Beginners and families want to fly indoors and film from the air without hurting people, furniture or the aircraft. They need a palm-sized ducted quadcopter camera drone, flown from an existing 2.4 GHz handset that has a stop button, with live pictures on a phone. It flies in rooms and in still air outdoors.

No propeller tip may touch a wall or a hand from the side. The pilot sets the camera's angle by hand before take-off, and it must stay there in flight. An empty battery must be exchanged without tools. Four status symbols and the power control must be reachable or readable from above. The drone should hold its place over the floor and notice walls to its left and right.

| Need | Target or limit |
| --- | --- |
| Yearly volume | 200,000 |
| Size ready to fly, at any camera angle | at most 160 wide, 130 long, 55 mm high |
| Flying mass | at most 65 g |
| Flight on one charge | 5 minutes |
| Camera view | level to straight down |
| Thumb push on the lens at either end of its tilt | 20 N without damage |
| Reach | control 50 m, video 30 m |
| Charging | 5 V, USB micro-B plug; 30 N in, 20 N out |
| Air temperature | 0 to 40 °C |
| Drop onto a wooden floor | 1 m, still flies |
| Factory cost with battery, without handset | at most 15 US dollars |

The designer's answer:

**1. What flight asks of each rotor**

I budget 55 g. A two-bladed 38 mm propeller is estimated to lift 17.3 g at 40,000 rpm for 0.57 mN m. At 36,500 rpm four lift 4 × 17.3 × (36.5/40)² = 58 g, so that is hover, at 0.47 mN m each.

**2. Four ducts inside 160 × 130 mm**

The ducts have 46.5 mm bores, with rotors at x ±40.75 and y ±27.25. The walls reach from z 21 to about 30 and the blades turn wholly between those heights, so no tip is exposed sideways.

- *Larger rotors.* Bores of 55 mm would just fit, at 157 × 130 mm, and take 46.5 mm propellers. At equal lift, torque grows with diameter: 0.47 × 46.5/38 = 0.58 mN m, against a motor rating of 0.6. I keep 38 mm.
- *A close tip gap.* It would add lift, but a small dent in a thin ring would then stop the blade. I leave 4.25 mm and count on no lift from the duct.

**3. Brushed motors, driven directly**

Brushless motors last longer, but each needs a bridge of six switches: 24 instead of 4. The cost aim decides for 7 × 16 mm coreless brushed motors, each with one MOSFET.

- Hover current is 0.47/0.415 = 1.1 A a motor, or about 1.2 A with the motor's own friction.
- Full throttle on a fresh pack is estimated to lift 101 g. That takes 0.57 × 25.3/17.3 = 0.83 mN m, under the 0.95 available at the 2.4 A limit. It is over the continuous rating of 0.6, so full throttle is for short climbs only.
- The motor's own sleeves are the only bearings.

**4. Pods that take a motor from above**

Each can is pressed between three ribs on a 6.92 mm circle, down to a ledge. A snap cap holds it against thrust. Two spokes are about 1.2 mm wide. The third is about 3.2 mm wide and hides the motor leads, which three pairs of nibs grip.

**5. A flat battery that leaves by the tail**

Hover needs 4 × 2.8 W for the motors (1.8 W at each shaft, 0.9 W in each winding, 0.1 W in friction) and about 2 W for electronics. With losses I budget 15 W. A 3.7 V, 400 mAh cell holds 1.48 Wh, or 5.9 minutes to empty. Peak current is 4 × 2.4 + 0.5 = 10.1 A, hence 12 A blades and a 30C cell.

The cell is 20 mm wide and 9 mm thick. On edge under the same flat deck it would raise everything above by 11 mm, to 58 mm, over the 55 mm limit. So it lies flat. Its place behind the rotors' middle also balances the camera and video board in front.

A belly door would need its own hinge and leave a loose cell with a lead. Instead the whole rear belly is the pack. Two rails on its lid ride on a slot in the deck, and a moulded latch drops 0.9 mm behind a ramp. Freeing it should take about 5 N on the front of the pad. The charging socket lies in the pack's front face, so charging happens outside the drone.

**6. A camera that stays where it is set**

Click stops would allow only fixed angles. I use a 3 × 1 mm O-ring on each 3 mm pivot pin. The seat is 4.6 mm, which leaves 0.8 mm for a 1 mm cord: a fifth of squeeze, whatever the bay's width. Friction is estimated at 12 mN m, about 1 N at the lens.

A 20 N upward push on the lens, 11.5 mm ahead of the pivot, meets the level stop about 10 mm behind it. The stop takes 23 N and the seats 43 N. Straight down, a rearward push puts 24 N on the frame's wall, 9.5 mm below the pivot. The front cover forms the seats' upper halves, so its two screws stand only 4.8 mm behind the pivot.

**7. Two shells with no wires between them**

The shells part at z 28.5. The flight board is screwed to the lower frame; the video board hangs in the upper shell. A plugged lead between them would be made blind while closing. Six spring contacts do it instead, compressed 0.8 mm. They push the shells apart with 6 × 0.5 = 3 N, so a shell screw stands on each side of them.

The power button is a tab of the roof, freed by a C-shaped slit, over a tactile switch. A baffle leads four lamps up to the status window.

**8. Radio and sensing**

- The video aerial runs in the hollow rim of the front left duct, away from the control aerial over the flight board.
- A camera in the chin watches the floor.
- Each waist carries a hooded infrared emitter, and the receiver stands under the belly.
- The handset's stop button makes the controller switch off all four motors; pull-down resistors hold them off while it is unpowered.

**9. Materials for knocks and cold**

Frame, shell, cover and pack are impact copolymer PP. It bends at the snaps, and ABS would make the same walls 16 % heavier. PP glues badly, so the pack's lid is welded. The camera housing is ABS, which is stiffer and can be glued.

**Making**

- Injection moulding for all shaped plastic pieces. At an assumed 20 s a shot, 200,000 shots take 1,110 hours, so one tool a piece is enough. Even the caps, four a drone, take only 4,440 hours.
- Most pieces open without slides. Only the frame's waist holes and the lid's rail grooves need them.
- Lens cover and status window are die cut from PC film; foam pads are die cut too.
- Three FR4 boards are assembled by reflow; their through-hole connectors are soldered afterwards.
- Bought: motors, cell, camera modules, infrared parts, connectors, switch, O-rings and 21 tapping screws, all 1.4 × 4.

**Assembly and service**

1. Thread each motor's plug through its pod, press in the can, snap on the cap.
2. Fit floor camera, receiver and waist emitters; screw in the flight board and plug everything while the frame is open.
3. Fit status window and baffle in the upper shell, then the camera, front cover and video board.
4. Close the shells with eight screws from below; press on the propellers, like hands on each diagonal.
5. Solder cell to pack board, drop both into the case, weld the lid, slide in the pack.

To change a motor, take out the pack, pull the propeller, open the shells, unplug, unsnap the cap and push the can out through the 2.4 mm hole in the foot.

**Check against the brief**

- Volume: met for moulding at the assumed 20 s, as the busiest tool needs 4,440 of a year's 8,760 hours. Assembly time is still to be worked out.
- Size: met. It is 140 × 113 × 47 mm with the camera level, and 116 long and 48 high while the camera swings.
- Tips guarded from the side: met.
- Mass: not shown. I estimate 55 g and perhaps 59 against 65, too close for an estimate; to be weighed.
- Five minutes: to be tested. It needs 85 % of the cell's charge at 15 W, so there is little reserve; if it falls short, the cell must grow.
- Camera level to straight down: met, with stops at 0° and 90°. Holding in flight: to be tested.
- 20 N on the lens: to be tested, once the stop's 0.75 mm deck and the cover's screws are calculated for the loads above.
- Control and video reach: to be tested.
- Micro-B charging: socket fitted; the plug forces are to be tested.
- 0 to 40 °C: to be tested.
- 1 m drop: to be tested. Ribs and bosses have sharp roots, which must get radii first.
- Battery change without tools: met.
- Power control on top: met. The four symbols have their lit cells there, but their print must still be added to the model; stray light between the symbols is to be tested.
- Holding place, noticing side walls and the stop button: to be tested.
- Cost: not costed. A priced parts list must be set against the 15 dollars before release. Brushed motors, few slides and the lack of a loom between the shells serve it.

Trade-offs I accept:

- At 3.6 V full throttle lifts only about 75 g, 1.4 times 55 g or 1.3 times 59 g, so climbing is weak late in a flight.
- Nothing senses obstacles ahead or behind.
- The latch has no over-travel stop, so a tool can overbend it. This one stays open: a stop must be added above its tongue.
- Sink marks may show where spokes meet rings and over bosses.
- Some screws stand close to walls and need a slim bit.

design.py (build123d, millimetres) builds the pieces and their assembly, and ends with product, the parts list, where each made piece names the folder of its shop programs. Its other words: bodies: what moves as one, the first standing still; joins: how the copies of a body hold; joints: a tree, each at 0 in the pose drawn; after: joints that move first; holds_by: the pair that keeps a setting, or hand, or load; stops: copies that meet at the end of a range; followers: pushed along until they touch; cables: drawn only; order: each copy with the way it comes from, and how far; show: about six seconds of the product at work; comes_out: pulls right out; limbs: a latch, tab or flap that bends as part of its piece; yearly: how many are made in a year; spec: the ratings, loads, sizes and flows of such a product; drives: what moves each axis; balances: it walks, flies, swims or balances. Part 1 of 2:

FILE: design.py
import math
from functools import cache

from build123d import *


# Airframe: the nose points to +y
WIDTH, LENGTH, HEIGHT = 140, 113, 47
WALL = 0.75
RING_R, BORE_R = 29.25, 23.25
ROTOR_X, ROTOR_Y = WIDTH / 2 - RING_R, LENGTH / 2 - RING_R
DECK_Z, RIM_Z, WING_Z = 21, 28.5, 29.8  # underside of the rings, seam of the shells, crown of the rims
FLOOR_Z = DECK_Z + WALL
RING_CONE, RIM_LAND = 31.7, 0.5  # lean of the rings' outer wall, and the upright land at its top
RING_TANGENT = 120  # where a rear rim leaves its circle for the body
WING_ROOT, WAIST_R, WAIST_TUCK = 11.5, 2.5, 1.3  # the rims run into the waist's notch on a radius that is smaller by the tuck
FRONT_ROOT, REAR_ROOT = (16.5, 3), (15, 2.5)  # hollow blends in plan from the rims to the body: x of the middle, and radius
BELL_R, BORE_DRAFT, RIM_R = 3.6, 1.5, 1.2
BLEND_X, BLEND_RUN, BLEND_H, BLEND_Y = 15.5, 11, 1.6, (25, 75)  # hollow blend from the wing's top up to the body: its head, run and rise; where it is highest, and how far from there it dies out
CROWN_X, CROWN_H, CROWN_W = 50, 3.1, (4, 14)  # rounded crown of the web between the ducts: its foot, its rise at the body, its half width at the foot and at the body
CROWN_FLANK = 1.8  # how far its flanks roll down into the ducts, a third of the way out from the body
NOSE, TAIL, TAIL_CORNER = (9.5, 54.8), -52.7, (8.5, -52.1)
FLANK = [(13.5, 52.4), (15.3, 34), (15.8, 5), (15.3, -25), (14.3, -47)]  # the body's side at the seam of the shells
SIDE_LEAN, TAIL_LEAN, TOP_LEAN, SHOULDER_R = 0.1, 0.22, 0.03, 1.2
ROOF = [  # y, height, crown, half width of the top facet, half width of the side facet at the seam of the shells
    (57, 45.6, 0.2, 11.5, 14.5), (43, 46.7, 0.35, 12.1, 16.0), (29, 46.9, 0.55, 11.9, 17.0), (15, 45.9, 0.7, 11.3, 17.4), (1, 44.0, 0.7, 11.2, 17.5),
    (-13, 41.1, 0.7, 11.1, 17.4), (-27, 37.7, 0.7, 10.7, 17.0), (-41, 34.1, 0.6, 9.9, 16.4), (-55, 30.4, 0.5, 8.9, 15.6)]
BROW = [(55.2, 37), (53, 43.9), (46.5, 46.7)]  # arc over the cheeks, y and z
RUMP = [(-45, 33.8), (-50.5, 31.2), (-53.2, 28)]  # arc over the tail
BELLY_Z, BELLY_R = 6, 3
CHIN, CHIN_R = [(20, BELLY_Z), (56, 25)], 25
QUADRANTS = [(-1, 1), (1, 1), (1, -1), (-1, -1)]
ROTORS = [(sx * ROTOR_X, sy * ROTOR_Y) for sx, sy in QUADRANTS]
DRAFT = 1

# Spokes, pods and caps; angles are those of the front right ring
SPOKE_ANGLES, WIDE_ANGLE, LOOP_ANGLES = (0, 120), 240, (60, 180, 300)
SPOKE_W, WIDE_W, SPOKE_H, SPOKE_SLOPE, SPOKE_END = 1.3, 3.3, 2.6, 15, 25
SPOKE_FLARE = 1.1, 0.45  # blend into the ring: its length, and its width on each side
FOOT_R, FOOT_H, FOOT_HOLE = 2.25, 2.8, 2.4
POD_R, POD_LOW_R, POD_TOP, LUG_Z = 4.95, 4.55, 19.9, 16.5
POD_MOUTH_R, SEAT_R, SEAT_TOP = 4.1, 3.56, 12  # the bore tapers by 3 degrees beside the slot of the leads
CRUSH_R, CRUSH_W, CRUSH_TOP = 3.46, 0.4, 18  # three crush ribs grip the 7 mm can
LUG_R, LUG_SPAN = 5.5, 28
CHANNEL_W, NIB_GAP, NIB_AT = 2, 1.25, (7, 14, 21)  # way of the motor leads, up the pod and under the wide spoke, where nibs pinch the pair
POD_WINDOW, LEAD_HOLE, LEAD_HOLE_W = (3.6, 9.5), (25.1, 28.6), 4.7  # these let the motor's plug through
CAP_T, LOOP_R, LOOP_T, LOOP_W, LOOP_WINDOW, LOOP_Z, LOOP_CORNER = 0.8, 5.05, 0.9, 5.6, 3.1, 15.1, (1.3, 0.5)
LOOP_BORE = 4.93, 5.19  # radius inside the loops, under the cap and at their ends
VENT_AT, VENT = 3.9, (0.8, 3)
PIN_AT, PIN_ANGLES, PIN_D, PIN_ROOT, PIN_PAD, PIN_PRESS = 27.15, (-40, 65), 1.2, 1.5, 1.6, 0.08  # each pin hangs from a pad in the hollow rim
SOCKET_D, SOCKET_Z, SOCKET_TOP = 2.8, 23, 25

# Coreless motor 7 x 16 and propeller
MOTOR_D, MOTOR_L, MOTOR_SHAFT, MOTOR_E, MOTOR_NOSE = 7, 16, 1.0, 5, 2.5
MOTOR_Z = POD_TOP - MOTOR_L
POD_BORE = [(SEAT_R, MOTOR_Z), (POD_MOUTH_R - 0.1, SEAT_TOP)]
HUB_D, HUB_H, HUB_EYE = 6, 4.2, 0.6
HUB_BORE, HUB_GRIP, HUB_SEAT = 1.1, 0.93, 3.4  # three flats grip the shaft, whose end meets a shoulder
PROP_Z = POD_TOP + MOTOR_E - HUB_SEAT
BLADE = [  # radius; leading edge across and high; trailing edge across and high
    (2.2, 1.1, 2.7, -1.4, 1.5), (4.5, 1.3, 2.9, -2.7, 1.0), (7, 1.5, 3.0, -4.0, 0.7), (9.8, 1.6, 3.0, -4.6, 0.8),
    (13.2, 1.7, 2.9, -3.6, 1.4), (16, 1.5, 2.75, -2.3, 1.85), (18.3, 1.3, 2.6, -1.3, 2.1)]
PROP_R = 19
BLADE_T, BLADE_EDGE, CAMBER = 0.8, 0.3, 0.04  # the thinnest blade and edge that the mould fills
AEROFOIL = [(0.08, 0.8), (0.2, 0.98), (0.45, 1), (0.72, 0.94), (0.9, 0.72)]  # share of the chord, share of the thickness
PROP_ANGLES = (41, 133, 40, 133)

# Screws: pan head tapping screws 1.4 x 4
SCREW_D, SCREW_L, SCREW_HEAD, PILOT_D, CLEAR_D, BOSS_D = 1.4, 4, 2.7, 1.1, 1.6, 3
WAIST_SCREWS = [(33, 0), (-33, 0)]
SPRING_Y = 11  # place of the spring contacts between the boards
SPRING_SCREWS = [(sx * 17.5, SPRING_Y) for sx in (1, -1)]  # they hold the shells shut against the spring contacts
SHELL_SCREWS = [(sx * 16.7, sy * 38.3) for sx, sy in QUADRANTS] + WAIST_SCREWS + SPRING_SCREWS
COVER_SCREWS = [(12.1, 40.2), (-12.1, 40.2)]  # in the cheeks, close behind the camera's pivot, whose seats they keep shut
COVER_TIE, COVER_PILOT_TOP = 1.6, 43

# Front cover and camera
SEAM_Y, SEAM_TOP, SEAM_LEAN, SEAM_GAP = 11.2, 45.5, 3, 0.4
SLIT_X, SLIT_W, SLIT_L = 4.3, 0.8, 3
CATCH_Z, CATCH_W, BARB, SHUT_OFF = 40.3, 6.4, 1.1, 3.5  # edges where steel shuts on steel lean by the last
PIVOT_Y, PIVOT_Z, PIVOT_D, PIVOT_END, PIVOT_PLAY = 45, 34, 3, 12.3, 0.2
GATE_ROOM = 0.8  # the journals run on past the pins, to clear the vestige of the gate
CAMERA_R, CAMERA_WALL, CAMERA_FRONT, CAMERA_TOP, CAMERA_BEVEL = 8.8, 1.1, 8.4, (11.2, 9.3), (3.4, 2.3)
CAMERA_NOSE = 25  # lean of the cone that leads from the housing to the bezel
BAY_X, BAY_Y, BAY_Z, BAY_DRAFT, BAY_GATE, BAY_R = 9.5, PIVOT_Y - CAMERA_R, 24.5, 0.75, 8.4, 1
COVER_REACH = 1.3  # the cover's roof reaches on to the camera's back
COVER_WALL, CHEEK_WALL, COVER_GATE = 0.8, 0.9, 9.3
PEG_X, PEG_Y = (12.7, 13.7), (32.4, 33.2)
STOP_X, STOP_L, STOP_T = (6, 8), 2, 1.8  # lugs that stop the camera at level
SPIGOT_R, SPIGOT_END, LENS_FRONT = 7.63, 9.9, LENGTH / 2 - PIVOT_Y
GLASS_D, GLASS_T, GLASS_SEAT = 14.7, 0.5, 15.1
SENSOR_W, SENSOR_Y, BARREL_D, BARREL_END = 8, (2.6, 5.2), 6.6, 8.7
RIBBON_W, RIBBON_Y = 13, -4.4  # the slot lets the ribbon's 12.5 wide end through
ORING_CORD, ORING_SEAT, ORING_END = 1, 4.6, 10.8  # O-rings 3 x 1, squeezed by a fifth between pin and seat, brake the tilt
COLLAR_D, COLLAR_X = 5.6, 9.45  # the collars centre the camera and keep the rings in their seats

# Status window and power button
WINDOW_Y, WINDOW_Z, WINDOW_TILT = -7.1, 42.4, 11.7
WINDOW, WINDOW_RIM, RIM_H = (10.5, 15.3), (13.7, 18.4), 0.55
POCKET, PANE_T, PANE_SINK, PLAY = (12, 16.6), 0.5, 0.2, 0.1
PANE, PANE_R = (11.6, 16.5), 0.8
BUTTON_Y, BUTTON_Z, BUTTON_TILT = -30.2, 36.9, 14.4  # the button is a tab of the roof, inside a C-shaped slit that is open at the front, with a bar and a dot
BUTTON_R, BUTTON_SLIT, BUTTON_OPEN, BUTTON_BAR, BUTTON_DOT = 2.2, 0.8, 90, (2.3, 0.6), 1.1
BUTTON_T, BUTTON_RELIEF, BUTTON_STEM, BUTTON_TRAVEL = 0.5, 7.5, 1.1, 0.2  # the roof is thinned round the tab, whose stem stands on the switch
STEM_Y, BUTTON_ROOT = BUTTON_Y - 1.2, BUTTON_Y + BUTTON_R * math.cos(math.radians(BUTTON_OPEN / 2))
BAFFLE_Z, BAFFLE_WALL, BAFFLE_SCREWS = 31.6, 0.8, [(8, WINDOW_Y), (-8, WINDOW_Y)]
ICONS = [(sx * 2.7, WINDOW_Y + sy * 3.7) for sx, sy in QUADRANTS]

# Obstacle sensing: a hooded emitter in each waist, and the receiver's dome under the belly
WAIST_Z, WAIST_D, WAIST_SEAT, WAIST_TIP = 24.6, 5, 47, 52.6
WAIST_FLANGE, EMITTER_D, EMITTER_RIM, EMITTER_LEGS = 1, 2.9, (3.7, 0.8), 3.5
SLEEVE_L, SLEEVE_T = 5.5, 0.25
FENCE_D, FENCE_TOP, FENCE_GAP = 4.8, 23.6, 1  # a half ring and a post keep the emitter's leads off the waist's screw
RECEIVER_Y, RECEIVER_D, RECEIVER_TIP = 16, 5, 4.6
RECEIVER_SEAT, RECEIVER_RIM, RECEIVER_LEGS, RECEIVER_PRESS = 10.6, (5.8, 1), 3, 0.08
RECEIVER_TOP, RECEIVER_SCREW = RECEIVER_SEAT + RECEIVER_RIM[1], (3.9, RECEIVER_Y)  # the screw's head holds its flange down

# Downward camera and vents in the chin
FLOW_Y, FLOW_LENS, FLOW_TIP = 26.5, 4.5, 10.3
FLOW_W, FLOW_Z, FLOW_BOARD = 7, (13.3, 17.4), (15, 10)
FLOW_SCREWS = [(5.6, FLOW_Y), (-5.6, FLOW_Y)]
CHIN_VENT, CHIN_VENT_YS = (16, 1.1), (21.5, 31.2, 33.4)

# Battery pack
PACK_Y, PACK_GAP, PACK_TOP = 5.5, 0.3, DECK_Z - 0.2
LID_Z, BELLY_FLOOR = PACK_TOP - WALL, BELLY_Z + WALL
PAD_W, PAD_ROOT, PAD_H, GRIP_Y, GRIP = 14, -7.5, 0.7, -41, (12, 1.6, 1.5)
PACK_FACE = -1.9  # front wall of the cell's closed room; the latch lies wholly ahead of it
LATCH_T, LATCH_END, LATCH_LIFT, LATCH_PLAY = 0.9, 12.4, 6.1, 0.35
LATCH_ROOT = PACK_FACE + 0.2, BELLY_Z - PAD_H + LATCH_T / 2
DETENT_Y, DETENT_TOP, DETENT_W, TOOTH_Z = 9.5, 7.85, 10, BELLY_FLOOR + 0.2  # the latch's tooth drops behind this ramp on the frame's floor
SLOT_X, SLOT_FLARE = 7, (1.4, 4)  # the deck's slot widens toward the tail
RAIL_YS, RAIL_WEB, RAIL_TOE, RAIL_TOP, RAIL_PLAY, RAIL_LIFT = (-49.5, -2.6), 0.9, 8, 22.7, 0.2, 0.15
RAIL_NOSE = 3.5, 0.8  # over this length each rail turns in and up by so much
TAIL_NOTCH = (9.2, -48.2, 24)  # half width, front, top
LIP_H, WELD_BITE, WELD_H = 1.4, 0.2, 0.6  # shear joint of the ultrasonic weld, drawn before it melts
CELL, CELL_Y, CELL_Z, CELL_BOARD = (20, 33, 9), -25, 8.9, (16, 3, 5)
POUCH_YS = CELL_Y - CELL[1] / 2, CELL_Y + CELL[1] / 2 - CELL_BOARD[1]
FOAM, FOAM_R = (12, 16, 3), 1
PACK_BOARD_X, PACK_BOARD_Y, PACK_BOARD_Z = 12.9, (-10.4, -2.8), 16.1
BRACE_X, BRACE_T, PEG_ROOM = 11.1, 0.9, 0.8  # webs take the push and pull of the plugs past the cell, and leave room for the charging socket's pegs
PACK_SOCKET, BLADE_PITCH, CONTACT = (8, 5.5, 3.1), 2.5, (0.8, 2.2)
USB_X, USB_SOCKET, USB_MOUTH = 8.1, (7.5, 5, 2.45), (6.9, 3.5, 1.85)  # USB 2.0 micro-B receptacle
CELL_HOLES = [(-10.6, -4.6), (-5.6, -4.6), (-8.1, -4.6)]  # plus, minus, thermistor
HEADER_X, HEADER_Y, HEADER_COLLAR = 4.5, (-1.2, 3.3), 24  # a collar on the deck takes the push and pull of the pack

# Boards and their plugs
BOARD_T, BOARD_R, BOARD_HOLE = 0.8, 1.5, 1.7
FLIGHT_X, FLIGHT_Y, FLIGHT_Z = 12.3, (-35.5, 14), 25.5
FLIGHT_SCREWS = [(sx * 9.8, y) for y in (3.3, -33) for sx in (1, -1)]
FLIGHT_REST_X, REST_RIB = (10.8, 14.5), 0.7  # two ribs on the belly's walls back the flight board against the spring contacts
VIDEO_X, VIDEO_Y, VIDEO_Z, VIDEO_SCREWS = 12.9, (8, 31.5), 30, [(10.5, 19.5), (-10.5, 19.5)]
VIDEO_RESTS, REST_D = [(10.5, 13.2), (-10.5, 13.2)], 2  # they back the video board against its spring contacts
REST_TIE_X, REST_TIE_Z = 15.2, 31.5  # a rib ties each of them to the side wall
FLIGHT_TOP, PACK_BOARD_TOP = FLIGHT_Z + BOARD_T, PACK_BOARD_Z + BOARD_T
CONTACT_Z = PACK_BOARD_TOP + PACK_SOCKET[2] / 2
MOTOR_SOCKET_YS, EMITTER_SOCKET_AT = (-2.8, -14), (11.6, -8.4)
FRONT_SOCKET_X, FRONT_SOCKET_Y = 7.9, 13.3
SPRING_PITCH = 2.54
SPRING_PINS = [(i * SPRING_PITCH, SPRING_Y + j * SPRING_PITCH / 2) for j in (-1, 1) for i in (-1, 0, 1)]
PLUG_SIZES = {  # pitch, width, depth, height; each kind of lead has a plug that fits no other's socket
    "motor": (1.25, 4.25, 5.5, 3.5),  # PicoBlade 53048
    "emitter": (1, 4, 4.25, 2.9), "receiver": (1, 5, 4.25, 2.9), "flow": (1, 6, 4.25, 2.9)}  # JST SH
PLUG_IN, PLUG_OUT = 3, 1.4
PLUG_X, PLUG_Z = FLIGHT_X + PLUG_OUT, FLIGHT_TOP + 1.6
LEAD_D, MOTOR_LEAD_D, CELL_LEAD_D, COAX_D = 0.6, 0.8, 1.5, 1.13  # AWG 30, 26 and 20 with thin walls
RIBBON_SOCKET, RIBBON_MOUTH = (16.1, 5.6, 2), 25
SWITCH, SWITCH_H, PLUNGER_D = (4.5, 4.5, 3), 7, 2.5
BARO_AT, BARO_FOAM, AERIAL_AT = (-8.2, -27.9), (5, 5, 3), (10.4, -27.6)
MODULE_Y, COAX_AT = 22.5, (-4.5, 28.6)  # the Wi-Fi module and its aerial socket
COAX_R, COAX_Z, CLIP_D, CLIP_ANGLES = 24.6, 25.8, 0.8, (130, 105, 80)  # three posts pinch the video aerial against the front left duct

BOTTOM = (Align.CENTER, Align.CENTER, Align.MIN)


def tan(angle):
    return math.tan(math.radians(angle))


def polar(r, angle, about=(0, 0)):
    return about[0] + r * math.cos(math.radians(angle)), about[1] + r * math.sin(math.radians(angle))


def flip_x(p):
    return (-p[0], *p[1:])


def flip_y(p):
    return (p[0], -p[1], *p[2:])


def inner_arc(points, inset):
    centre = Edge.make_three_point_arc(*points).arc_center
    return [tuple(Vector(p) + (centre - Vector(p)).normalized() * inset)[:2] for p in points]


def level(z):
    return Plane.XY.offset(z)


def block(xs, ys, zs, draft=0.0):
    """A block that narrows by the draft from the first height to the second."""
    lean = abs(zs[1] - zs[0]) * tan(draft)
    rims = [Wire.make_polygon([(xs[0] + d, ys[0] + d, z), (xs[1] - d, ys[0] + d, z), (xs[1] - d, ys[1] - d, z), (xs[0] + d, ys[1] - d, z)]) for z, d in zip(zs, (0, lean))]
    return Solid.make_loft(rims, ruled=True)


def across(half):
    return -half, half


def posts(places, d, zs, draft=0.0):
    """Round posts of diameter d at the first height, which narrow by the draft toward the second."""
    height, way = abs(zs[1] - zs[0]), (0, 0, math.copysign(1, zs[1] - zs[0]))
    planes = [Plane((x, y, zs[0]), x_dir=(0.6, 0.8, 0), z_dir=way) for x, y in places]
    return [Solid.make_cone(d / 2, d / 2 - height * tan(draft), height, p) if draft else Solid.make_cylinder(d / 2, height, p) for p in planes]


def paired(solid):
    return [solid, solid.mirror(Plane.YZ)]


def wing_plan(inset, z, tuck=WAIST_TUCK):
    """The outline round the two right-hand rings."""
    centre, r = (ROTOR_X, ROTOR_Y), RING_R - inset
    # Waist
    tucked, reach = (ROTOR_X + tuck, ROTOR_Y), RING_R - tuck + WAIST_R
    waist = -math.degrees(math.asin(ROTOR_Y / reach))
    notch = polar(reach, waist, tucked)[0] - WAIST_R - inset, 0
    side = [polar(r - tuck, a, tucked) for a in (0, waist / 2, waist)]
    # The front rim keeps to its circle as far as its hollow
    x, radius = FRONT_ROOT
    turn = math.degrees(math.acos((x - ROTOR_X) / (RING_R + radius)))
    front = [polar(radius + inset, a, polar(RING_R + radius, turn, centre)) for a in (205, 270, turn + 180)]
    # The rear rim leaves it on a tangent
    x, radius = REAR_ROOT
    hollow = x, ROTOR_Y + (RING_R + radius) / math.sin(math.radians(RING_TANGENT)) + (ROTOR_X - x) / tan(RING_TANGENT)
    rear = [flip_y(polar(radius + inset, a, hollow)) for a in (RING_TANGENT + 180, 270, 245)]
    leave, root = flip_y(polar(r, RING_TANGENT, centre)), min(WING_ROOT, front[0][0] - 1)
    with BuildSketch(level(z)) as plan:
        with BuildLine():
            Polyline(rear[-1], (root, rear[-1][1] - (rear[-1][0] - root) * tan(25)), (root, front[0][1]), front[0])
            ThreePointArc(*front)
            ThreePointArc(front[-1], polar(r, 90, centre), side[0])
            ThreePointArc(*side)
            ThreePointArc(side[-1], notch, flip_y(side[-1]))
            ThreePointArc(*[flip_y(p) for p in side[::-1]])
            ThreePointArc(flip_y(side[0]), flip_y(polar(r, 90, centre)), leave)
            Line(leave, rear[0])
            ThreePointArc(*rear)
        make_face()
    return plan.sketch


def body_plan(inset, z):
    """The body's outline at a height: widest at the seam of the shells."""
    side = inset + ((RIM_Z - z) * SIDE_LEAN if z < RIM_Z else (z - RIM_Z) * TOP_LEAN)
    tail = inset + ((RIM_Z - z) * TAIL_LEAN if z < RIM_Z else (z - RIM_Z) * TOP_LEAN)
    flank = [(x - side, y) for x, y in FLANK]
    flank[0], flank[-1] = (flank[0][0], flank[0][1] - side * 0.6), (flank[-1][0], flank[-1][1] + inset * 0.5 + (tail - inset) * 1.15)
    nose, corner = (NOSE[0] - 3, NOSE[1] + 1.8 - side * 1.2), (TAIL_CORNER[0] - side * 0.3, TAIL_CORNER[1] + tail)
    with BuildSketch(level(z)) as plan:
        with BuildLine():
            Polyline(flip_x(flank[0]), flip_x(nose), nose, flank[0])
            Spline(flank)
            Line(flank[-1], corner)
            ThreePointArc(corner, (0, TAIL + tail), flip_x(corner))
            Line(flip_x(corner), flip_x(flank[-1]))
            Spline([flip_x(p) for p in flank[::-1]])
        make_face()
    return plan.sketch


def wing_top(x, y):
    """Level over the outer rims; it rises to the body in a hollow, and between the ducts in a rounded crown."""
    near = max(0, (CROWN_X - x) / (CROWN_X - BLEND_X))
    aside = (y / (CROWN_W[0] + near * (CROWN_W[1] - CROWN_W[0]))) ** 2
    crown = CROWN_H * near ** 1.3 * (1 - aside) * math.exp(-aside)
    flank = CROWN_FLANK * (1.5 * near) ** 2 * 3 * (1 - near) * aside * math.exp(1 - aside)
    hollow = BLEND_H * (1 - ((y - BLEND_Y[0]) / BLEND_Y[1]) ** 2) * max(0, 1 + (BLEND_X - x) / BLEND_RUN) ** 3
    return WING_Z + crown - flank + hollow


def wing_section(x, inset, low):
    ys = sorted({side * y for side in (1, -1) for y in (0, 3, 6, 10, 15, 21, 28, 37, 47, LENGTH / 2 + 2)})
    steep = lambda y: math.hypot(1, wing_top(x + 0.5, y) - wing_top(x - 0.5, y), wing_top(x, y + 0.5) - wing_top(x, y - 0.5))
    top = [(x, y, wing_top(x, y) - inset * steep(y)) for y in ys]
    corners = top[-1], (x, ys[-1], low), (x, ys[0], low), top[0]
    return Wire([Edge.make_spline(top, parameters=ys), *[Edge.make_line(a, b) for a, b in zip(corners, corners[1:])]])


@cache
def upper_wing(inset):
    """The two right-hand rims with their bell mouths, the crowned web between them, and the blend that rises to the body."""
    low = FLOOR_Z - bool(inset)
    with BuildPart() as wing:
        extrude(wing_plan(inset, low), HEIGHT, dir=(0, 0, 1))
        add(Solid.make_loft([wing_section(x, inset, low - 1) for x in range(11, WIDTH // 2 + 3, 3)]), mode=Mode.INTERSECT)
        with Locations(*[(x, y, FLOOR_Z - 2) for x, y in ROTORS if x > 0]):
            Cone(BORE_R + inset - 2 * tan(BORE_DRAFT), BORE_R + inset + 28 * tan(BORE_DRAFT), 30, align=BOTTOM, mode=Mode.SUBTRACT)
        top = wing.faces().filter_by(lambda face: face.bounding_box().min.Z > SOCKET_Z)[0]
        rim = [e for e in top.outer_wire().edges() if e.length > 3 and (e @ 0.5).X > WING_ROOT + 0.1]
        fillet([e for mouth in top.inner_wires() for e in mouth.edges()], BELL_R - inset)
        fillet([e for e in wing.edges() if any((e @ 0.5 - r @ 0.5).length < 0.001 for r in rim)], RIM_R - inset)
    return wing.part


def roof_section(y, top, crown, flat, base, inset):
    edge = top - crown
    lean = (base - flat) / (edge - RIM_Z)
    shoulder = flat + inset * (lean - math.hypot(1, lean)), edge - inset
    foot = shoulder[0] + lean * (shoulder[1] - RIM_Z + 2), RIM_Z - 2
    with BuildSketch(Plane.XZ.offset(-y)) as section:
        with BuildLine():
            Polyline(shoulder, foot, flip_x(foot), flip_x(shoulder))
            ThreePointArc(flip_x(shoulder), (0, top - inset * 1.02), shoulder)
        make_face()
        fillet(section.vertices().sort_by(Axis.Y)[-2:], SHOULDER_R - inset)
    return section.sketch


@cache
def canopy(inset):
    """The faceted body above the seam of the shells."""
    brow, rump = inner_arc(BROW, inset), inner_arc(RUMP, inset)
    with BuildPart() as facets:
        loft([roof_section(*row, inset) for row in ROOF])
    with BuildPart() as canopy:
        loft([body_plan(inset, RIM_Z), body_plan(inset, HEIGHT + 1)], ruled=True)
        add(facets.part, mode=Mode.INTERSECT)
        with BuildSketch(Plane.YZ):
            with BuildLine():
                ThreePointArc(*brow)
                Polyline(brow[-1], (brow[-1][0] - 3, HEIGHT + 4), (rump[0][0], HEIGHT + 4), rump[0])
                ThreePointArc(*rump)
                Polyline(rump[-1], (rump[-1][0], DECK_Z), (brow[0][0], DECK_Z), brow[0])
            make_face()
        extrude(amount=WIDTH / 2, both=True, mode=Mode.INTERSECT)
    return canopy.part


@cache
def top_body(inset):
    """Canopy and both wings as one solid."""
    with BuildPart() as top:
        add(canopy(inset))
        add(upper_wing(inset))
        add(upper_wing(inset).mirror(Plane.YZ))
    return top.part


@cache
def hull(inset):
    """The body below the seam of the shells: chin, belly and tail."""
    with BuildPart() as hull:
        loft([body_plan(inset, BELLY_Z - 1), body_plan(inset, RIM_Z)], ruled=True)
        with BuildSketch(Plane.YZ) as side:
            Polygon((-LENGTH, BELLY_Z), *CHIN, (CHIN[1][0] + 4, CHIN[1][1] + 2.1), (CHIN[1][0] + 4, HEIGHT), (-LENGTH, HEIGHT), align=None)
            fillet(side.vertices().sort_by_distance((*CHIN[0], 0))[0], CHIN_R)
            if inset:
                offset(amount=-inset, kind=Kind.INTERSECTION)
        extrude(amount=WIDTH / 2, both=True, mode=Mode.INTERSECT)
        under = [f for f in hull.faces() if f.normal_at().Z < -0.7]
        fillet([e for f in under for e in f.edges() if abs((e @ 0.5).X) > 1 and (e @ 0.5).Y < FLANK[0][1] - 1 or (e @ 0.5).Y < -40], BELLY_R - inset)
    return hull.part


@cache
def lower_wing(inset):
    """The two right-hand cones and the web between them."""
    step = inset / math.cos(math.radians(RING_CONE))
    with BuildPart() as wing:
        foot, land = DECK_Z + inset, RIM_Z - RIM_LAND
        loft([wing_plan(step + (land - foot) * tan(RING_CONE), foot, 0.2), wing_plan(step, land), wing_plan(step, RIM_Z)], ruled=True)
    return wing.part


@cache
def low_body(inset):
    """Hull and both lower wings as one solid, without the room of the battery pack."""
    with BuildPart() as low:
        add(hull(inset))
        add(pack_space(0, DECK_Z + inset), mode=Mode.SUBTRACT)
        add(paired(lower_wing(inset)))
    return low.part


def pack_space(gap, top):
    """All that lies behind the belly's seam and under a height."""
    with BuildPart() as space:
        with BuildSketch(Plane.YZ):
            Polygon(*[(PACK_Y - gap + (DECK_Z - z) * tan(SEAM_LEAN), z) for z in (0, top)], (-LENGTH, top), (-LENGTH, 0), align=None)
        extrude(amount=WIDTH / 4, both=True)
    return space.part


def seam(z):
    return SEAM_Y + (SEAM_TOP - z) * tan(SEAM_LEAN)


def cover_space(gap, bottom):
    """All that lies ahead of the cross seam and over a height."""
    with BuildPart() as space:
        with BuildSketch(Plane.YZ):
            Polygon((seam(bottom) + gap, bottom), (LENGTH, bottom), (LENGTH, 2 * HEIGHT), (seam(2 * HEIGHT) + gap, 2 * HEIGHT), align=None)
        extrude(amount=WIDTH / 4, both=True)
    return space.part


def bay(side, rear):
    """The camera's bay between the cheeks, grown at its sides and rear. It is narrowest at the top of its rear wall."""
    rims = []
    for z, lean in ((0, DRAFT), (BAY_Z, 0), (2 * HEIGHT, 3)):
        x, y = BAY_X + side + abs(z - BAY_Z) * tan(BAY_DRAFT), BAY_Y - rear - abs(z - BAY_Z) * tan(lean)
        rim = Wire.make_polygon([(-x, y, z), (x, y, z), (x, LENGTH, z), (-x, LENGTH, z)])
        rims.append(Face(rim).fillet_2d(BAY_R + side, rim.vertices().sort_by(Axis.Y)[:2]).outer_wire())
    return Solid.make_loft(rims, ruled=True)


def cheek_walls(gate, gate_zs, reach=0.0):
    """The bay with its walls; the rear one is open in the middle, for the ribbon."""
    with BuildPart() as walls:
        add(bay(CHEEK_WALL, WALL - reach))
        add(block(across(gate), (BAY_Y - 5, BAY_Y + 3), gate_zs, DRAFT * math.copysign(1, gate_zs[0] - BAY_Z - 1)), mode=Mode.SUBTRACT)
    return walls.part


def on_rotors(r, angles):
    return [(sx * x, sy * y) for sx, sy in QUADRANTS for x, y in (polar(r, a, (ROTOR_X, ROTOR_Y)) for a in angles)]


def four_rings(solid):
    """A solid about the origin, laid on the front right rotor and mirrored to the others."""
    front = solid.moved(Location((ROTOR_X, ROTOR_Y)))
    return paired(front) + paired(front.mirror(Plane.XZ))


def spoke_top(r):
    return FLOOR_Z - 0.25 - (BORE_R - r) * tan(SPOKE_SLOPE)


def spoke(width):
    """A spoke along +x, from the pod to its end under the ring."""
    root = POD_MOUTH_R + 0.3
    with BuildPart() as spoke:
        with BuildSketch(Plane.XZ):
            toe, head = SPOKE_END - 0.9, BORE_R + 0.5
            Polygon((root, spoke_top(root) - SPOKE_H), (toe, spoke_top(toe) - SPOKE_H), (SPOKE_END, DECK_Z + 0.2), (head, spoke_top(head)), (root, spoke_top(root)), align=None)
        extrude(amount=width, both=True)
        for z in (FLOOR_Z, SEAT_TOP):
            half = width / 2 - (FLOOR_Z - z) * tan(0.7)
            start, end = (BORE_R - SPOKE_FLARE[0], half), (BORE_R + 0.1, half + SPOKE_FLARE[1])
            with BuildSketch(level(z)):
                with BuildLine():
                    Line((0, half), start)
                    TangentArc(start, end, tangent=(1, 0))
                    Polyline(end, (RING_R, end[1]), (RING_R, -end[1]), flip_y(end))
                    TangentArc(flip_y(start), flip_y(end), tangent=(1, 0))
                    Polyline(flip_y(start), (0, -half), (0, half))
                make_face()
        loft(ruled=True, mode=Mode.INTERSECT)
    return spoke.part


@cache
def lead_way():
    """The window and slot up the pod, the channel under the wide spoke with its nibs, and the hole into the waist."""
    crest = BORE_R + (DECK_Z + WALL - spoke_top(BORE_R)) / tan(SPOKE_SLOPE)
    with BuildPart() as way:
        with BuildSketch(Plane.XZ):
            Polygon((0, -1), (LEAD_HOLE[1], -1), (LEAD_HOLE[1], DECK_Z), (crest, DECK_Z), (0, spoke_top(0) - WALL), align=None)
        extrude(amount=CHANNEL_W, both=True)
        add(block((-2, 2 * BORE_R), across(CHANNEL_W / 2), (-1, RIM_Z), 0.55), mode=Mode.INTERSECT)
        for r in NIB_AT:
            add(posts([(r, side * (NIB_GAP / 2 + 0.4)) for side in (1, -1)], 0.8, (spoke_top(r) - SPOKE_H + 0.3, RIM_Z)), mode=Mode.SUBTRACT)
        add(block((FOOT_R + 0.3, 2 * POD_R), across(POD_WINDOW[0] / 2), (FOOT_H - 1, POD_WINDOW[1]), 0.6))
        add(block(LEAD_HOLE, across(LEAD_HOLE_W / 2), (DECK_Z - 1, FLOOR_Z + 0.1)))
    return way.part.rotate(Axis.Z, WIDE_ANGLE)


def crush_rib():
    """Its crest stands upright; its flanks have draft and its top a lead-in."""
    with BuildPart() as rib:
        with BuildSketch(Plane.XZ):
            Polygon((CRUSH_R, MOTOR_Z), (POD_MOUTH_R + 0.1, MOTOR_Z), (POD_MOUTH_R + 0.1, POD_TOP - 0.5), (CRUSH_R, CRUSH_TOP), align=None)
        extrude(amount=2 * CRUSH_W, both=True)
        for z, half in ((MOTOR_Z, CRUSH_W / 2 + 0.1), (POD_TOP, CRUSH_W / 2 - 0.12)):
            with BuildSketch(level(z)):
                Polygon((CRUSH_R - 0.1, -half + 0.07), (CRUSH_R + 0.8, -half - 0.5), (CRUSH_R + 0.8, half + 0.5), (CRUSH_R - 0.1, half - 0.07), align=None)
        loft(ruled=True, mode=Mode.INTERSECT)
    return rib.part


@cache
def pod():
    """A motor pod with its foot, its three lugs and its three spokes."""
    with BuildPart() as lug:
        with BuildSketch(Plane.XZ):
            Polygon((POD_R - 0.4, LUG_Z), (LUG_R, LUG_Z), (LUG_R, LUG_Z + 0.4), (POD_R - 0.4, LUG_Z + 2.6), align=None)
        revolve(axis=Axis.Z, revolution_arc=LUG_SPAN)
    with BuildPart() as pod:
        with BuildSketch(Plane.XZ) as outline:
            Polygon((0, 0), (FOOT_R - 0.15, 0), (FOOT_R, FOOT_H), (POD_LOW_R, FOOT_H), (POD_R, LUG_Z), (POD_R - 0.07, POD_TOP), (0, POD_TOP), align=None)
            fillet([outline.vertices().sort_by_distance(p)[0] for p in ((FOOT_R, 0), (POD_LOW_R, FOOT_H))], 0.6)
        revolve(axis=Axis.Z)
        add([lug.part.rotate(Axis.Z, a - LUG_SPAN / 2) for a in LOOP_ANGLES])
        add([spoke(SPOKE_W).rotate(Axis.Z, a) for a in SPOKE_ANGLES])
        add(spoke(WIDE_W).rotate(Axis.Z, WIDE_ANGLE))
        with BuildSketch(Plane.XZ):
            Polygon((0, 0), (FOOT_HOLE / 2 + 0.05, 0), (FOOT_HOLE / 2 - 0.05, MOTOR_Z), *POD_BORE, (POD_MOUTH_R, POD_TOP), (0, POD_TOP), align=None)
        revolve(axis=Axis.Z, mode=Mode.SUBTRACT)
        add([crush_rib().rotate(Axis.Z, a) for a in LOOP_ANGLES])
    return pod.part


def waist_bore():
    return Solid.make_cylinder(WAIST_D / 2, WIDTH, Plane((WAIST_SEAT, 0, WAIST_Z), x_dir=(0, 0, -1), z_dir=(1, 0, 0)))


def tail_notch():
    return block(across(TAIL_NOTCH[0]), (-LENGTH, TAIL_NOTCH[1]), (DECK_Z - 1, TAIL_NOTCH[2]))


def header_pocket(grow, zs, draft=0.0):
    return block(across(HEADER_X + grow), (HEADER_Y[0] - grow, HEADER_Y[1] + grow), zs, draft)


@cache
def make_lower_frame():
    funnel = pin_funnel()
    with BuildPart() as waist_seat:
        with BuildSketch(Plane.YZ.offset(WAIST_SEAT)):
            with Locations((0, WAIST_Z)):
                Circle(WAIST_D / 2 + WALL)
                Rectangle(WAIST_D + 2 * WALL, WAIST_Z - DECK_Z, align=(Align.CENTER, Align.MAX))
        extrude(amount=WAIST_TIP + 3 - WAIST_SEAT)
    with BuildPart() as room:
        add(low_body(WALL))
        add(cheek_walls(BAY_GATE, (BAY_Z, HEIGHT)), mode=Mode.SUBTRACT)
        add(paired(waist_seat.part), mode=Mode.SUBTRACT)
        add(posts(on_rotors(PIN_AT, PIN_ANGLES), SOCKET_D - 0.2, (SOCKET_Z, SOCKET_TOP)), mode=Mode.SUBTRACT)
        add(posts(FLOW_SCREWS, BOSS_D, (FLOW_Z[1], BELLY_Z), -0.6), mode=Mode.SUBTRACT)
        add(posts([(0, RECEIVER_Y)], RECEIVER_D + 2 * WALL, (RECEIVER_SEAT, BELLY_Z), -DRAFT), mode=Mode.SUBTRACT)
        add(posts([RECEIVER_SCREW], BOSS_D, (RECEIVER_TOP, BELLY_Z), -DRAFT), mode=Mode.SUBTRACT)
        add(paired(block(FLIGHT_REST_X, (SPRING_Y - REST_RIB / 2, SPRING_Y + REST_RIB / 2), (FLIGHT_Z, BELLY_Z), -0.6)), mode=Mode.SUBTRACT)
    with BuildPart() as frame:
        add(low_body(0))
        add(posts(on_rotors(PIN_AT, PIN_ANGLES), SOCKET_D, (SOCKET_Z, RIM_Z - 0.3), -1.5))
        add(room.part, mode=Mode.SUBTRACT)
        add(bay(0, 0), mode=Mode.SUBTRACT)
        add(posts(ROTORS, 2 * BORE_R, (DECK_Z - 1, RIM_Z)), mode=Mode.SUBTRACT)
        add(four_rings(pod()))
        add(four_rings(lead_way()), mode=Mode.SUBTRACT)
        # Hexagonal sockets, whose flats grip the upper shell's pins, and the waist windows
        with BuildSketch(level(DECK_Z)):
            with Locations(*on_rotors(PIN_AT, PIN_ANGLES)):
                RegularPolygon((PIN_D - PIN_PRESS) / 2, 6, major_radius=False)
        extrude(amount=RIM_Z - DECK_Z, mode=Mode.SUBTRACT)
        with Locations(*on_rotors(PIN_AT, PIN_ANGLES)):
            add(funnel, mode=Mode.SUBTRACT)
        add(paired(waist_bore()), mode=Mode.SUBTRACT)
        # Flared slot whose edges carry the battery pack and whose end stops it, and the ramp behind which its latch drops
        with BuildSketch(level(DECK_Z - 1)):
            edge = [(SLOT_X + SLOT_FLARE[0], TAIL_NOTCH[1]), (SLOT_X, TAIL_NOTCH[1] + SLOT_FLARE[1]), (SLOT_X, RAIL_YS[1])]
            Polygon(*edge, *[flip_x(p) for p in edge[::-1]], align=None)
        extrude(amount=1 + WALL, mode=Mode.SUBTRACT)
        add(tail_notch(), mode=Mode.SUBTRACT)
        with BuildSketch(Plane.YZ):
            Polygon((DETENT_Y - 2.6, BELLY_FLOOR - 0.1), (DETENT_Y, BELLY_FLOOR - 0.1), (DETENT_Y, DETENT_TOP), (DETENT_Y - 0.5, DETENT_TOP), align=None)
        extrude(amount=DETENT_W / 2, both=True)
        # Collar round the blade header, with a lead-in, and open behind for the blades
        add(header_pocket(WALL + PLAY, (FLOOR_Z - 0.1, HEADER_COLLAR)))
        add([header_pocket(PLAY / 2, (DECK_Z - 1, HEADER_COLLAR)), header_pocket(0.35, (HEADER_COLLAR, HEADER_COLLAR - 0.6), 30)], mode=Mode.SUBTRACT)
        add(block(across(BLADE_PITCH + CONTACT[0]), (RAIL_YS[1] - 1, HEADER_Y[0]), (DECK_Z - 1, HEADER_COLLAR)), mode=Mode.SUBTRACT)
        # Seat of the infrared receiver, eye and screws of the downward camera, vents
        add(posts([(0, RECEIVER_Y)], RECEIVER_D - RECEIVER_PRESS, (0, RECEIVER_SEAT)), mode=Mode.SUBTRACT)
        add(posts([(0, RECEIVER_Y)], RECEIVER_D + 0.4, (RECEIVER_SEAT, RECEIVER_SEAT - 0.6), 30), mode=Mode.SUBTRACT)
        add(posts([(0, RECEIVER_Y)], RECEIVER_RIM[0] + PLAY, (RECEIVER_SEAT, RECEIVER_TOP)), mode=Mode.SUBTRACT)
        add(posts([RECEIVER_SCREW], PILOT_D, (RECEIVER_TOP, BELLY_FLOOR + 0.2), 0.6), mode=Mode.SUBTRACT)
        add(posts([(0, FLOW_Y)], FLOW_LENS + 4 * PLAY, (0, DECK_Z)), mode=Mode.SUBTRACT)
        add(posts(FLOW_SCREWS, PILOT_D, (FLOW_Z[1], FLOW_TIP + 0.7), 0.6), mode=Mode.SUBTRACT)
        with BuildSketch():
            with Locations(*[(0, y) for y in CHIN_VENT_YS]):
                SlotOverall(*CHIN_VENT)
        extrude(amount=DECK_Z, mode=Mode.SUBTRACT)
        # Fences beside the waists' screw bosses, each with a post that pinches the emitter's leads against it
        with BuildSketch(level(FLOOR_Z - 0.1)):
            with Locations(*WAIST_SCREWS):
                Circle(FENCE_D / 2)
                Circle(BOSS_D / 2 + 2 * PLAY, mode=Mode.SUBTRACT)
                with Locations((0, -0.4)):
                    Rectangle(2 * FENCE_D, FENCE_D, align=(Align.CENTER, Align.MIN), mode=Mode.SUBTRACT)
                with Locations((0, -FENCE_D / 2 - FENCE_GAP - CLIP_D / 2)):
                    Circle(CLIP_D / 2)
        extrude(amount=FENCE_TOP - FLOOR_Z + 0.1)
        # Bosses of the flight board, holes of the shell screws
        add(posts(FLIGHT_SCREWS, BOSS_D, (FLIGHT_Z, FLOOR_Z - 0.1), -DRAFT))
        add(posts(FLIGHT_SCREWS, PILOT_D, (FLIGHT_Z, FLOOR_Z - 0.05), 0.6), mode=Mode.SUBTRACT)
        add(posts(SHELL_SCREWS, CLEAR_D, (DECK_Z - 1, FLOOR_Z + 0.1)), mode=Mode.SUBTRACT)
    return frame.part


def pin_funnel():
    """The mouth of a socket, which leads the pin in and clears its root."""
    with BuildPart() as funnel:
        for z, flats in ((SOCKET_TOP, PIN_D - PIN_PRESS), (RIM_Z, PIN_ROOT + 0.3)):
            with BuildSketch(level(z)):
                RegularPolygon(flats / 2, 6, major_radius=False)
        loft(ruled=True)
    return funnel.part


def window_plane(lift):
    return Plane(Location((0, WINDOW_Y, WINDOW_Z), (WINDOW_TILT, 0, 0))).offset(lift)


def button_plane(lift):
    return Plane(Location((0, BUTTON_Y, BUTTON_Z), (BUTTON_TILT, 0, 0))).offset(lift)


def button_z(y):
    return BUTTON_Z + (y - BUTTON_Y) * tan(BUTTON_TILT)


def under_window(size, lift, draft=0.0):
    """An upright prism from the baffle's flange up to a plane that leans with the status window."""
    with BuildPart() as prism:
        add(block(across(size[0] / 2), (WINDOW_Y - size[1] / 2, WINDOW_Y + size[1] / 2), (BAFFLE_Z + BAFFLE_WALL, HEIGHT), draft))
        split(bisect_by=window_plane(lift), keep=Keep.BOTTOM)
    return prism.part


def on_pivot(d, xs):
    return paired(Solid.make_cylinder(d / 2, xs[1] - xs[0], Plane((xs[0], PIVOT_Y, PIVOT_Z), x_dir=(0, 1, 0), z_dir=(1, 0, 0))))


def pivot_seats():
    """The journals and the seats of the friction rings, with a lead-in on each side of the split."""
    with BuildPart() as seats:
        with BuildSketch(Plane.YZ):
            with Locations((PIVOT_Y, PIVOT_Z)):
                Circle(ORING_SEAT / 2)
                mouth = ORING_SEAT / 2 + 0.3
                Polygon((mouth, 0), (mouth - 0.6, 1), (0.6 - mouth, 1), (-mouth, 0), (0.6 - mouth, -1), (mouth - 0.6, -1), align=None)
        extrude(amount=ORING_END, both=True)
        add(on_pivot(PIVOT_D + PIVOT_PLAY, (CAMERA_R, PIVOT_END + GATE_ROOM)))
    return seats.part


def cover_pegs(play):
    """Two pegs under the front cover, which locate it in the upper shell's deck."""
    return paired(block((PEG_X[0] - play, PEG_X[1] + play), (PEG_Y[0] - play, PEG_Y[1] + play), (PIVOT_Z + play, PIVOT_Z - WALL - play)))


def under_shell():
    """All that lies under the seam of the shells, but for the ducts' walls and the flanks of the webs, which hang lower."""
    with BuildPart() as space:
        add(block(across(WIDTH), across(LENGTH), (-HEIGHT, RIM_Z)))
        add(posts(ROTORS, 2 * BORE_R + 4, (FLOOR_Z, RIM_Z)), mode=Mode.SUBTRACT)
        add(paired(block((BLEND_X + 1, WAIST_SEAT), across(ROTOR_Y), (FLOOR_Z, RIM_Z))), mode=Mode.SUBTRACT)
    return space.part

@cache
def make_upper_shell():
    keeper = WAIST_SEAT - WAIST_FLANGE - 2 * PLAY
    with BuildPart() as pin:
        with BuildSketch(Plane.XZ):
            Polygon((0, SOCKET_Z - 0.7), (PIN_D / 2 - 0.2, SOCKET_Z - 0.7), (PIN_D / 2, SOCKET_Z - 0.1), (PIN_D / 2, SOCKET_TOP + 0.2), (PIN_ROOT / 2, RIM_Z), (0, RIM_Z), align=None)
        revolve(axis=Axis.Z)
        add(block(across(PIN_PAD / 2), across(PIN_PAD / 2), (RIM_Z, WING_Z - WALL / 2), -DRAFT))
    with BuildPart() as pane_frame:
        with BuildSketch(window_plane(-2)):
            Rectangle(POCKET[0] + 2 * WALL, POCKET[1] + 2 * WALL + 0.3)
        extrude(amount=3, dir=(0, 0, 1))
    with BuildPart() as room:
        add(top_body(WALL))
        add(cover_space(0, PIVOT_Z - WALL), mode=Mode.SUBTRACT)
        add(cheek_walls(BAY_GATE, (RIM_Z - 1, HEIGHT)), mode=Mode.SUBTRACT)
        # What hangs from the roof: pads of the pivot, the cover's catch, the pane's frame, bosses
        add(on_pivot(ORING_SEAT + 2 * CHEEK_WALL, (BAY_X, ORING_END + WALL)) + on_pivot(PIVOT_D + 2 * CHEEK_WALL, (BAY_X, PIVOT_END + 3)), mode=Mode.SUBTRACT)
        with BuildSketch(Plane.YZ):
            Polygon((seam(CATCH_Z) - WALL, CATCH_Z), (seam(CATCH_Z), CATCH_Z), (seam(HEIGHT), HEIGHT), (seam(HEIGHT) - WALL, HEIGHT), align=None)
        extrude(amount=CATCH_W / 2 - 0.2, both=True, mode=Mode.SUBTRACT)
        add(pane_frame.part, mode=Mode.SUBTRACT)
        add(posts(BAFFLE_SCREWS, BOSS_D, (BAFFLE_Z + BAFFLE_WALL, HEIGHT), -0.7), mode=Mode.SUBTRACT)
        for places, d in ((VIDEO_SCREWS, BOSS_D), (VIDEO_RESTS, REST_D)):
            add(posts(places, d, (VIDEO_Z + BOARD_T, PIVOT_Z), -DRAFT), mode=Mode.SUBTRACT)
        x, y = VIDEO_RESTS[0]
        add(paired(block((x, REST_TIE_X), (y - REST_RIB / 2, y + REST_RIB / 2), (REST_TIE_Z, PIVOT_Z), -0.6)), mode=Mode.SUBTRACT)
    with BuildPart() as shell:
        add(top_body(0))
        add(cover_space(0, PIVOT_Z), mode=Mode.SUBTRACT)
        add(room.part, mode=Mode.SUBTRACT)
        add(under_shell(), mode=Mode.SUBTRACT)
        add(bay(0, 0), mode=Mode.SUBTRACT)
        add(pivot_seats(), mode=Mode.SUBTRACT)
        # The deck under the front cover is open over the video board and for the ribbon
        add(block(across(BAY_GATE - 0.2), (SEAM_Y, VIDEO_Y[1]), (PIVOT_Z - 1, PIVOT_Z + 1)), mode=Mode.SUBTRACT)
        add(block(across(STOP_X[0] - 0.5), (VIDEO_Y[1] - 1, PIVOT_Y), (PIVOT_Z - 1, PIVOT_Z + 1)), mode=Mode.SUBTRACT)
        # Status window in its raised rim
        with BuildSketch(window_plane(-0.5)):
            RectangleRounded(WINDOW_RIM[0] + 0.4, WINDOW_RIM[1] + 0.4, 1.9)
        extrude(amount=RIM_H + 0.5, taper=22)
        add(under_window(POCKET, -PANE_SINK), mode=Mode.SUBTRACT)
        with BuildSketch(window_plane(-1)):
            RectangleRounded(*WINDOW, 0.7)
        extrude(amount=3, dir=(0, 0, 1), mode=Mode.SUBTRACT)
        # Power button: the thinned roof, the stem, and the slits that free the tab
        with BuildSketch(button_plane(-BUTTON_T)):
            Circle(BUTTON_RELIEF / 2)
        extrude(amount=-1, taper=-35, mode=Mode.SUBTRACT)
        add(posts([(0, STEM_Y)], BUTTON_STEM, (FLIGHT_TOP + SWITCH_H, button_z(STEM_Y) - BUTTON_T / 2), -0.6))
        with BuildSketch(level(BUTTON_Z - 2)):
            with Locations((0, BUTTON_Y)):
                SlotArc(Edge.make_three_point_arc(*[polar(BUTTON_R, a) for a in (90 + BUTTON_OPEN / 2, 270, 90 - BUTTON_OPEN / 2)]), BUTTON_SLIT)
                Circle(BUTTON_DOT / 2)
            with Locations((0, BUTTON_Y + BUTTON_BAR[0] / 2)):
                SlotCenterToCenter(*BUTTON_BAR, rotation=90)
        extrude(amount=4, mode=Mode.SUBTRACT)
        # Ribs that stand behind the waist windows' flanges
        add(paired(block((keeper - 0.9, keeper), across(1.2), (WAIST_Z + EMITTER_RIM[0] / 2 + SLEEVE_T + 0.15, WING_Z - WALL / 2), -0.6)))
        # Posts of the video aerial
        clips = [flip_x(polar(COAX_R + 0.5 + CLIP_D / 2, a, (ROTOR_X, ROTOR_Y))) for a in CLIP_ANGLES]
        add(posts(clips, CLIP_D, (COAX_Z - 0.9, WING_Z - WALL), -0.7))
        # Pins and bosses that meet the lower frame
        with Locations(*on_rotors(PIN_AT, PIN_ANGLES)):
            add(pin.part)
        add([post & top_body(WALL / 2) for post in posts(SHELL_SCREWS, BOSS_D, (FLOOR_Z, PIVOT_Z), -0.7)])
        add([pilot & top_body(WALL) for pilot in posts(SHELL_SCREWS, PILOT_D + 0.05, (FLOOR_Z, PIVOT_Z), 0.6)], mode=Mode.SUBTRACT)
        add([pilot & canopy(WALL + 0.4) for pilot in posts(BAFFLE_SCREWS, PILOT_D + 0.05, (BAFFLE_Z, HEIGHT), 0.6)], mode=Mode.SUBTRACT)
        add(posts(VIDEO_SCREWS, PILOT_D, (VIDEO_Z, PIVOT_Z + 1)), mode=Mode.SUBTRACT)
        add(posts(COVER_SCREWS, CLEAR_D, (PIVOT_Z - 1, PIVOT_Z + 1)), mode=Mode.SUBTRACT)
        add(cover_pegs(PLAY), mode=Mode.SUBTRACT)
    return shell.part


def tab_outline(ys, zs):
    """The cover's snap tab as seen from behind: it widens toward its root."""
    half = lambda z: CATCH_W / 2 + (z - CATCH_Z) * tan(SHUT_OFF)
    with BuildPart() as tab:
        with BuildSketch(Plane.XZ.offset(-ys[1])):
            Polygon((-half(zs[0]), zs[0]), (half(zs[0]), zs[0]), (half(zs[1]), zs[1]), (-half(zs[1]), zs[1]), align=None)
        extrude(amount=ys[1] - ys[0])
    return tab.part


@cache
def make_front_cover():
    rear, hook = SEAM_Y + SEAM_GAP, CATCH_Z - 2 * PLAY
    with BuildPart() as tab:
        with BuildSketch(Plane.YZ):
            Polygon((rear - BARB, hook), (rear - BARB, hook - 0.4), (rear + 0.1, hook - 2.1), (rear + 0.7, hook - 2.1), (rear + 0.85, SEAM_TOP - 0.5), (rear + 0.04, SEAM_TOP - 0.5), (rear - 0.03, hook), align=None)
        extrude(amount=CATCH_W, both=True)
        add(tab_outline((0, BAY_Y), (PIVOT_Z, HEIGHT)), mode=Mode.INTERSECT)
    with BuildPart() as room:
        add(canopy(COVER_WALL))
        add(cheek_walls(COVER_GATE, (RIM_Z, HEIGHT + 1), COVER_REACH), mode=Mode.SUBTRACT)
        # Screw bosses, tied to both walls of their cheeks, and the ribs that carry the pegs
        add(posts(COVER_SCREWS, BOSS_D, (PIVOT_Z - 1, HEIGHT), -0.6), mode=Mode.SUBTRACT)
        y = COVER_SCREWS[0][1]
        add(paired(block((BAY_X, BAY_X + 6), (y - COVER_TIE / 2, y + COVER_TIE / 2), (PIVOT_Z - 1, HEIGHT), -0.6)), mode=Mode.SUBTRACT)
        add(paired(block((PEG_X[0] - 0.3, PEG_X[0] + 4), PEG_Y, (PIVOT_Z - 1, HEIGHT), -0.6)), mode=Mode.SUBTRACT)
        # Ribs that close the camera's journals
        add(paired(block((BAY_X, BAY_X + 6), (PIVOT_Y - 0.4, PIVOT_Y + 0.4), (PIVOT_Z - 1, HEIGHT), -0.6)), mode=Mode.SUBTRACT)
    with BuildPart() as cover:
        add(canopy(0))
        add(room.part, mode=Mode.SUBTRACT)
        add(cover_space(SEAM_GAP, PIVOT_Z), mode=Mode.INTERSECT)
        add(bay(0, -COVER_REACH), mode=Mode.SUBTRACT)
        add(pivot_seats(), mode=Mode.SUBTRACT)
        add([pilot & canopy(COVER_WALL + 0.2) for pilot in posts(COVER_SCREWS, PILOT_D, (PIVOT_Z, COVER_PILOT_TOP))], mode=Mode.SUBTRACT)
        add(cover_pegs(0))
        # Snap tab between two slits
        add(tab.part)
        add(paired(block((SLIT_X - SLIT_W / 2, SLIT_X + SLIT_W / 2), (SEAM_Y, rear + SLIT_L), (CATCH_Z, HEIGHT))), mode=Mode.SUBTRACT)
    return cover.part


def loop_shapes(start, width, zs, draft, corner):
    """A U with round lower corners, drawn outward from a radius at each of the cap's loops."""
    with BuildPart() as shape:
        with BuildSketch(Plane.YZ.offset(start)) as outline:
            top = width / 2 - (zs[1] - zs[0]) * tan(draft)
            Polygon((-width / 2, zs[0]), (width / 2, zs[0]), (top, zs[1]), (-top, zs[1]), align=None)
            fillet(outline.vertices().sort_by(Axis.Y)[:2], corner)
        extrude(amount=2 * LOOP_R)
    return [shape.part.rotate(Axis.Z, a) for a in LOOP_ANGLES]


def loop_outlines():
    return loop_shapes(2, LOOP_W, (LOOP_Z - POD_TOP, 2 * CAP_T), DRAFT, LOOP_CORNER[0])


def loop_windows():
    """Open at the top, so that the mould needs no slide."""
    return loop_shapes(POD_R - 0.3, LOOP_WINDOW, (LUG_Z - POD_TOP - 2 * PLAY, 2 * CAP_T), -DRAFT, LOOP_CORNER[1])


@cache
def make_motor_cap():
    """Origin on the pod's rim."""
    low = LOOP_Z - POD_TOP
    with BuildPart() as gaps:
        add(posts([(0, 0)], 4 * LOOP_R, (low - 1, 2 * CAP_T)))
        add(posts([(0, 0)], 2 * POD_R - 0.1, (low - 1, 2 * CAP_T)), mode=Mode.SUBTRACT)
        add(loop_outlines(), mode=Mode.SUBTRACT)
    with BuildPart() as cap:
        with BuildSketch(Plane.XZ):
            Polygon((MOTOR_NOSE / 2 + 0.08, 0), (LOOP_BORE[0], 0), (LOOP_BORE[1], low), (LOOP_R + LOOP_T + 0.1, low), (LOOP_R + LOOP_T, -0.3), (LOOP_R + 0.2, CAP_T), (MOTOR_NOSE / 2 + 0.08, CAP_T), align=None)
        revolve(axis=Axis.Z)
        add(gaps.part, mode=Mode.SUBTRACT)
        add(loop_windows(), mode=Mode.SUBTRACT)
        with BuildSketch():
            with PolarLocations(VENT_AT, 3):
                RectangleRounded(*VENT, 0.3)
        extrude(amount=CAP_T, mode=Mode.SUBTRACT)
    return cap.part


def blade_section(r, lead_y, lead_z, trail_y, trail_z):
    """A cambered aerofoil with a rounded nose and a tapered tail."""
    chord = lead_y - trail_y
    stations = [(0, BLADE_EDGE), *[(s, share * BLADE_T) for s, share in AEROFOIL], (1, BLADE_EDGE)]
    back, face = [[(lead_y - s * chord, lead_z + s * (trail_z - lead_z) + 4 * CAMBER * chord * s * (1 - s) + side * t / 2) for s, t in stations] for side in (1, -1)]
    with BuildSketch(Plane.YZ.offset(r)) as section:
        with BuildLine():
            Spline(back)
            Line(back[-1], face[-1])
            Spline(face[::-1])
            Line(face[0], back[0])
        make_face()
    return section.sketch


@cache
def blade():
    r, lead_y, lead_z, trail_y, trail_z = BLADE[-1]
    with BuildPart() as blade:
        loft([blade_section(*row) for row in (*BLADE, (PROP_R, lead_y - 0.35, lead_z - 0.08, trail_y + 0.5, trail_z + 0.08))])
    return blade.part


@cache
def make_propeller_ccw():
    """Turns anticlockwise from above. Origin under the hub."""
    with BuildPart() as propeller:
        with BuildSketch(Plane.XZ) as hub:
            Polygon((HUB_EYE / 2, 0.55), (HUB_BORE / 2 + 0.3, 0), (HUB_D / 2 - 0.4, 0), (HUB_D / 2, 0.7), (HUB_D / 2, HUB_H - 1), (HUB_D / 2 - 0.8, HUB_H), (HUB_EYE / 2, HUB_H), align=None)
            fillet(hub.vertices().filter_by(lambda v: v.X > 2 and v.Y > 2), 1)
        revolve(axis=Axis.Z)
        with BuildSketch():
            Circle(HUB_BORE / 2)
            RegularPolygon(HUB_GRIP / 2, 3, major_radius=False, mode=Mode.INTERSECT)
        extrude(amount=HUB_SEAT, mode=Mode.SUBTRACT)
        add([blade(), blade().rotate(Axis.Z, 180)])
    return propeller.part


@cache
def make_propeller_cw():
    with BuildPart() as propeller:
        add(make_propeller_ccw())
        mirror(about=Plane.XZ, mode=Mode.REPLACE)
    return propeller.part


def past_spigot(side, gap=0.0):
    """All that lies ahead of the spigot's end, which leans back from the split."""
    with BuildPart() as space:
        with BuildSketch(Plane.YZ):
            far = side * HEIGHT
            Polygon(*[(SPIGOT_END + gap, 0), (LENGTH, 0), (LENGTH, far), (SPIGOT_END + gap - HEIGHT * tan(SHUT_OFF), far)][::side], align=None)
        extrude(amount=CAMERA_R, both=True)
    return space.part


def camera_body(side, inset, corner=0.0):
    """Half of the camera's housing, above (1) or below (-1) the pivot; origin on the pivot."""
    r, front = CAMERA_R - inset, CAMERA_FRONT - inset
    rear_top, front_top = (CAMERA_TOP[0] - inset, CAMERA_TOP[1] - inset) if side > 0 else (r, r)
    lean = tan(DRAFT)
    with BuildPart() as body:
        with BuildSketch(Plane.YZ):
            if side > 0:
                Polygon((-r, 0), (front, 0), (front - lean * front_top, front_top), (-r + lean * rear_top, rear_top), align=None)
            else:
                with BuildLine():
                    Polyline((-r, 0), (front, 0), (front - lean * r, -r), (0, -r))
                    RadiusArc((0, -r), (-r, 0), r)
                make_face()
        extrude(amount=CAMERA_R, both=True)
        # Both long edges are bevelled, which leaves a broad facet between them
        (wide, high), fall = CAMERA_BEVEL, (rear_top - front_top) / (r + front)
        flat = CAMERA_R - wide - inset * tan(math.degrees(math.atan2(high, wide)) / 2)
        for y, top in ((-r - 1, rear_top + fall), (front + 1, front_top - fall)):
            shoulder = top - (r - flat) * high / wide
            with BuildSketch(Plane.XZ.offset(-y)):
                half = [(r + lean, -side), (r - lean * shoulder, side * shoulder), (flat - wide / 2, side * (top + high / 2))]
                Polygon(*(half + [flip_x(p) for p in half[::-1]])[::side], align=None)
        loft(ruled=True, mode=Mode.INTERSECT)
        if corner:
            fillet(body.edges().filter_by(lambda e: abs((e @ 0.5).Z) > 0.1 and (side > 0 or (e @ 0.5).Y > front - 0.5)), corner)
        with BuildSketch():
            neck = CAMERA_R - 0.3 - inset * tan(CAMERA_NOSE / 2)
            Polygon((0, -HEIGHT), (neck + 9, -HEIGHT), (neck + 9, front - 9 * tan(CAMERA_NOSE)), (neck - 3, front + 3 * tan(CAMERA_NOSE)), (0, front + 3 * tan(CAMERA_NOSE)), align=None)
        revolve(axis=Axis.Y, mode=Mode.INTERSECT)
        with BuildSketch(Plane.XZ.offset(-front + 1)):
            Circle(SPIGOT_R - inset)
            Rectangle(3 * CAMERA_R, CAMERA_R, align=(Align.CENTER, Align.MIN if side > 0 else Align.MAX), mode=Mode.INTERSECT)
        extrude(amount=front - 2 - SPIGOT_END - inset)
        add(past_spigot(side, inset), mode=Mode.SUBTRACT)
    return body.part
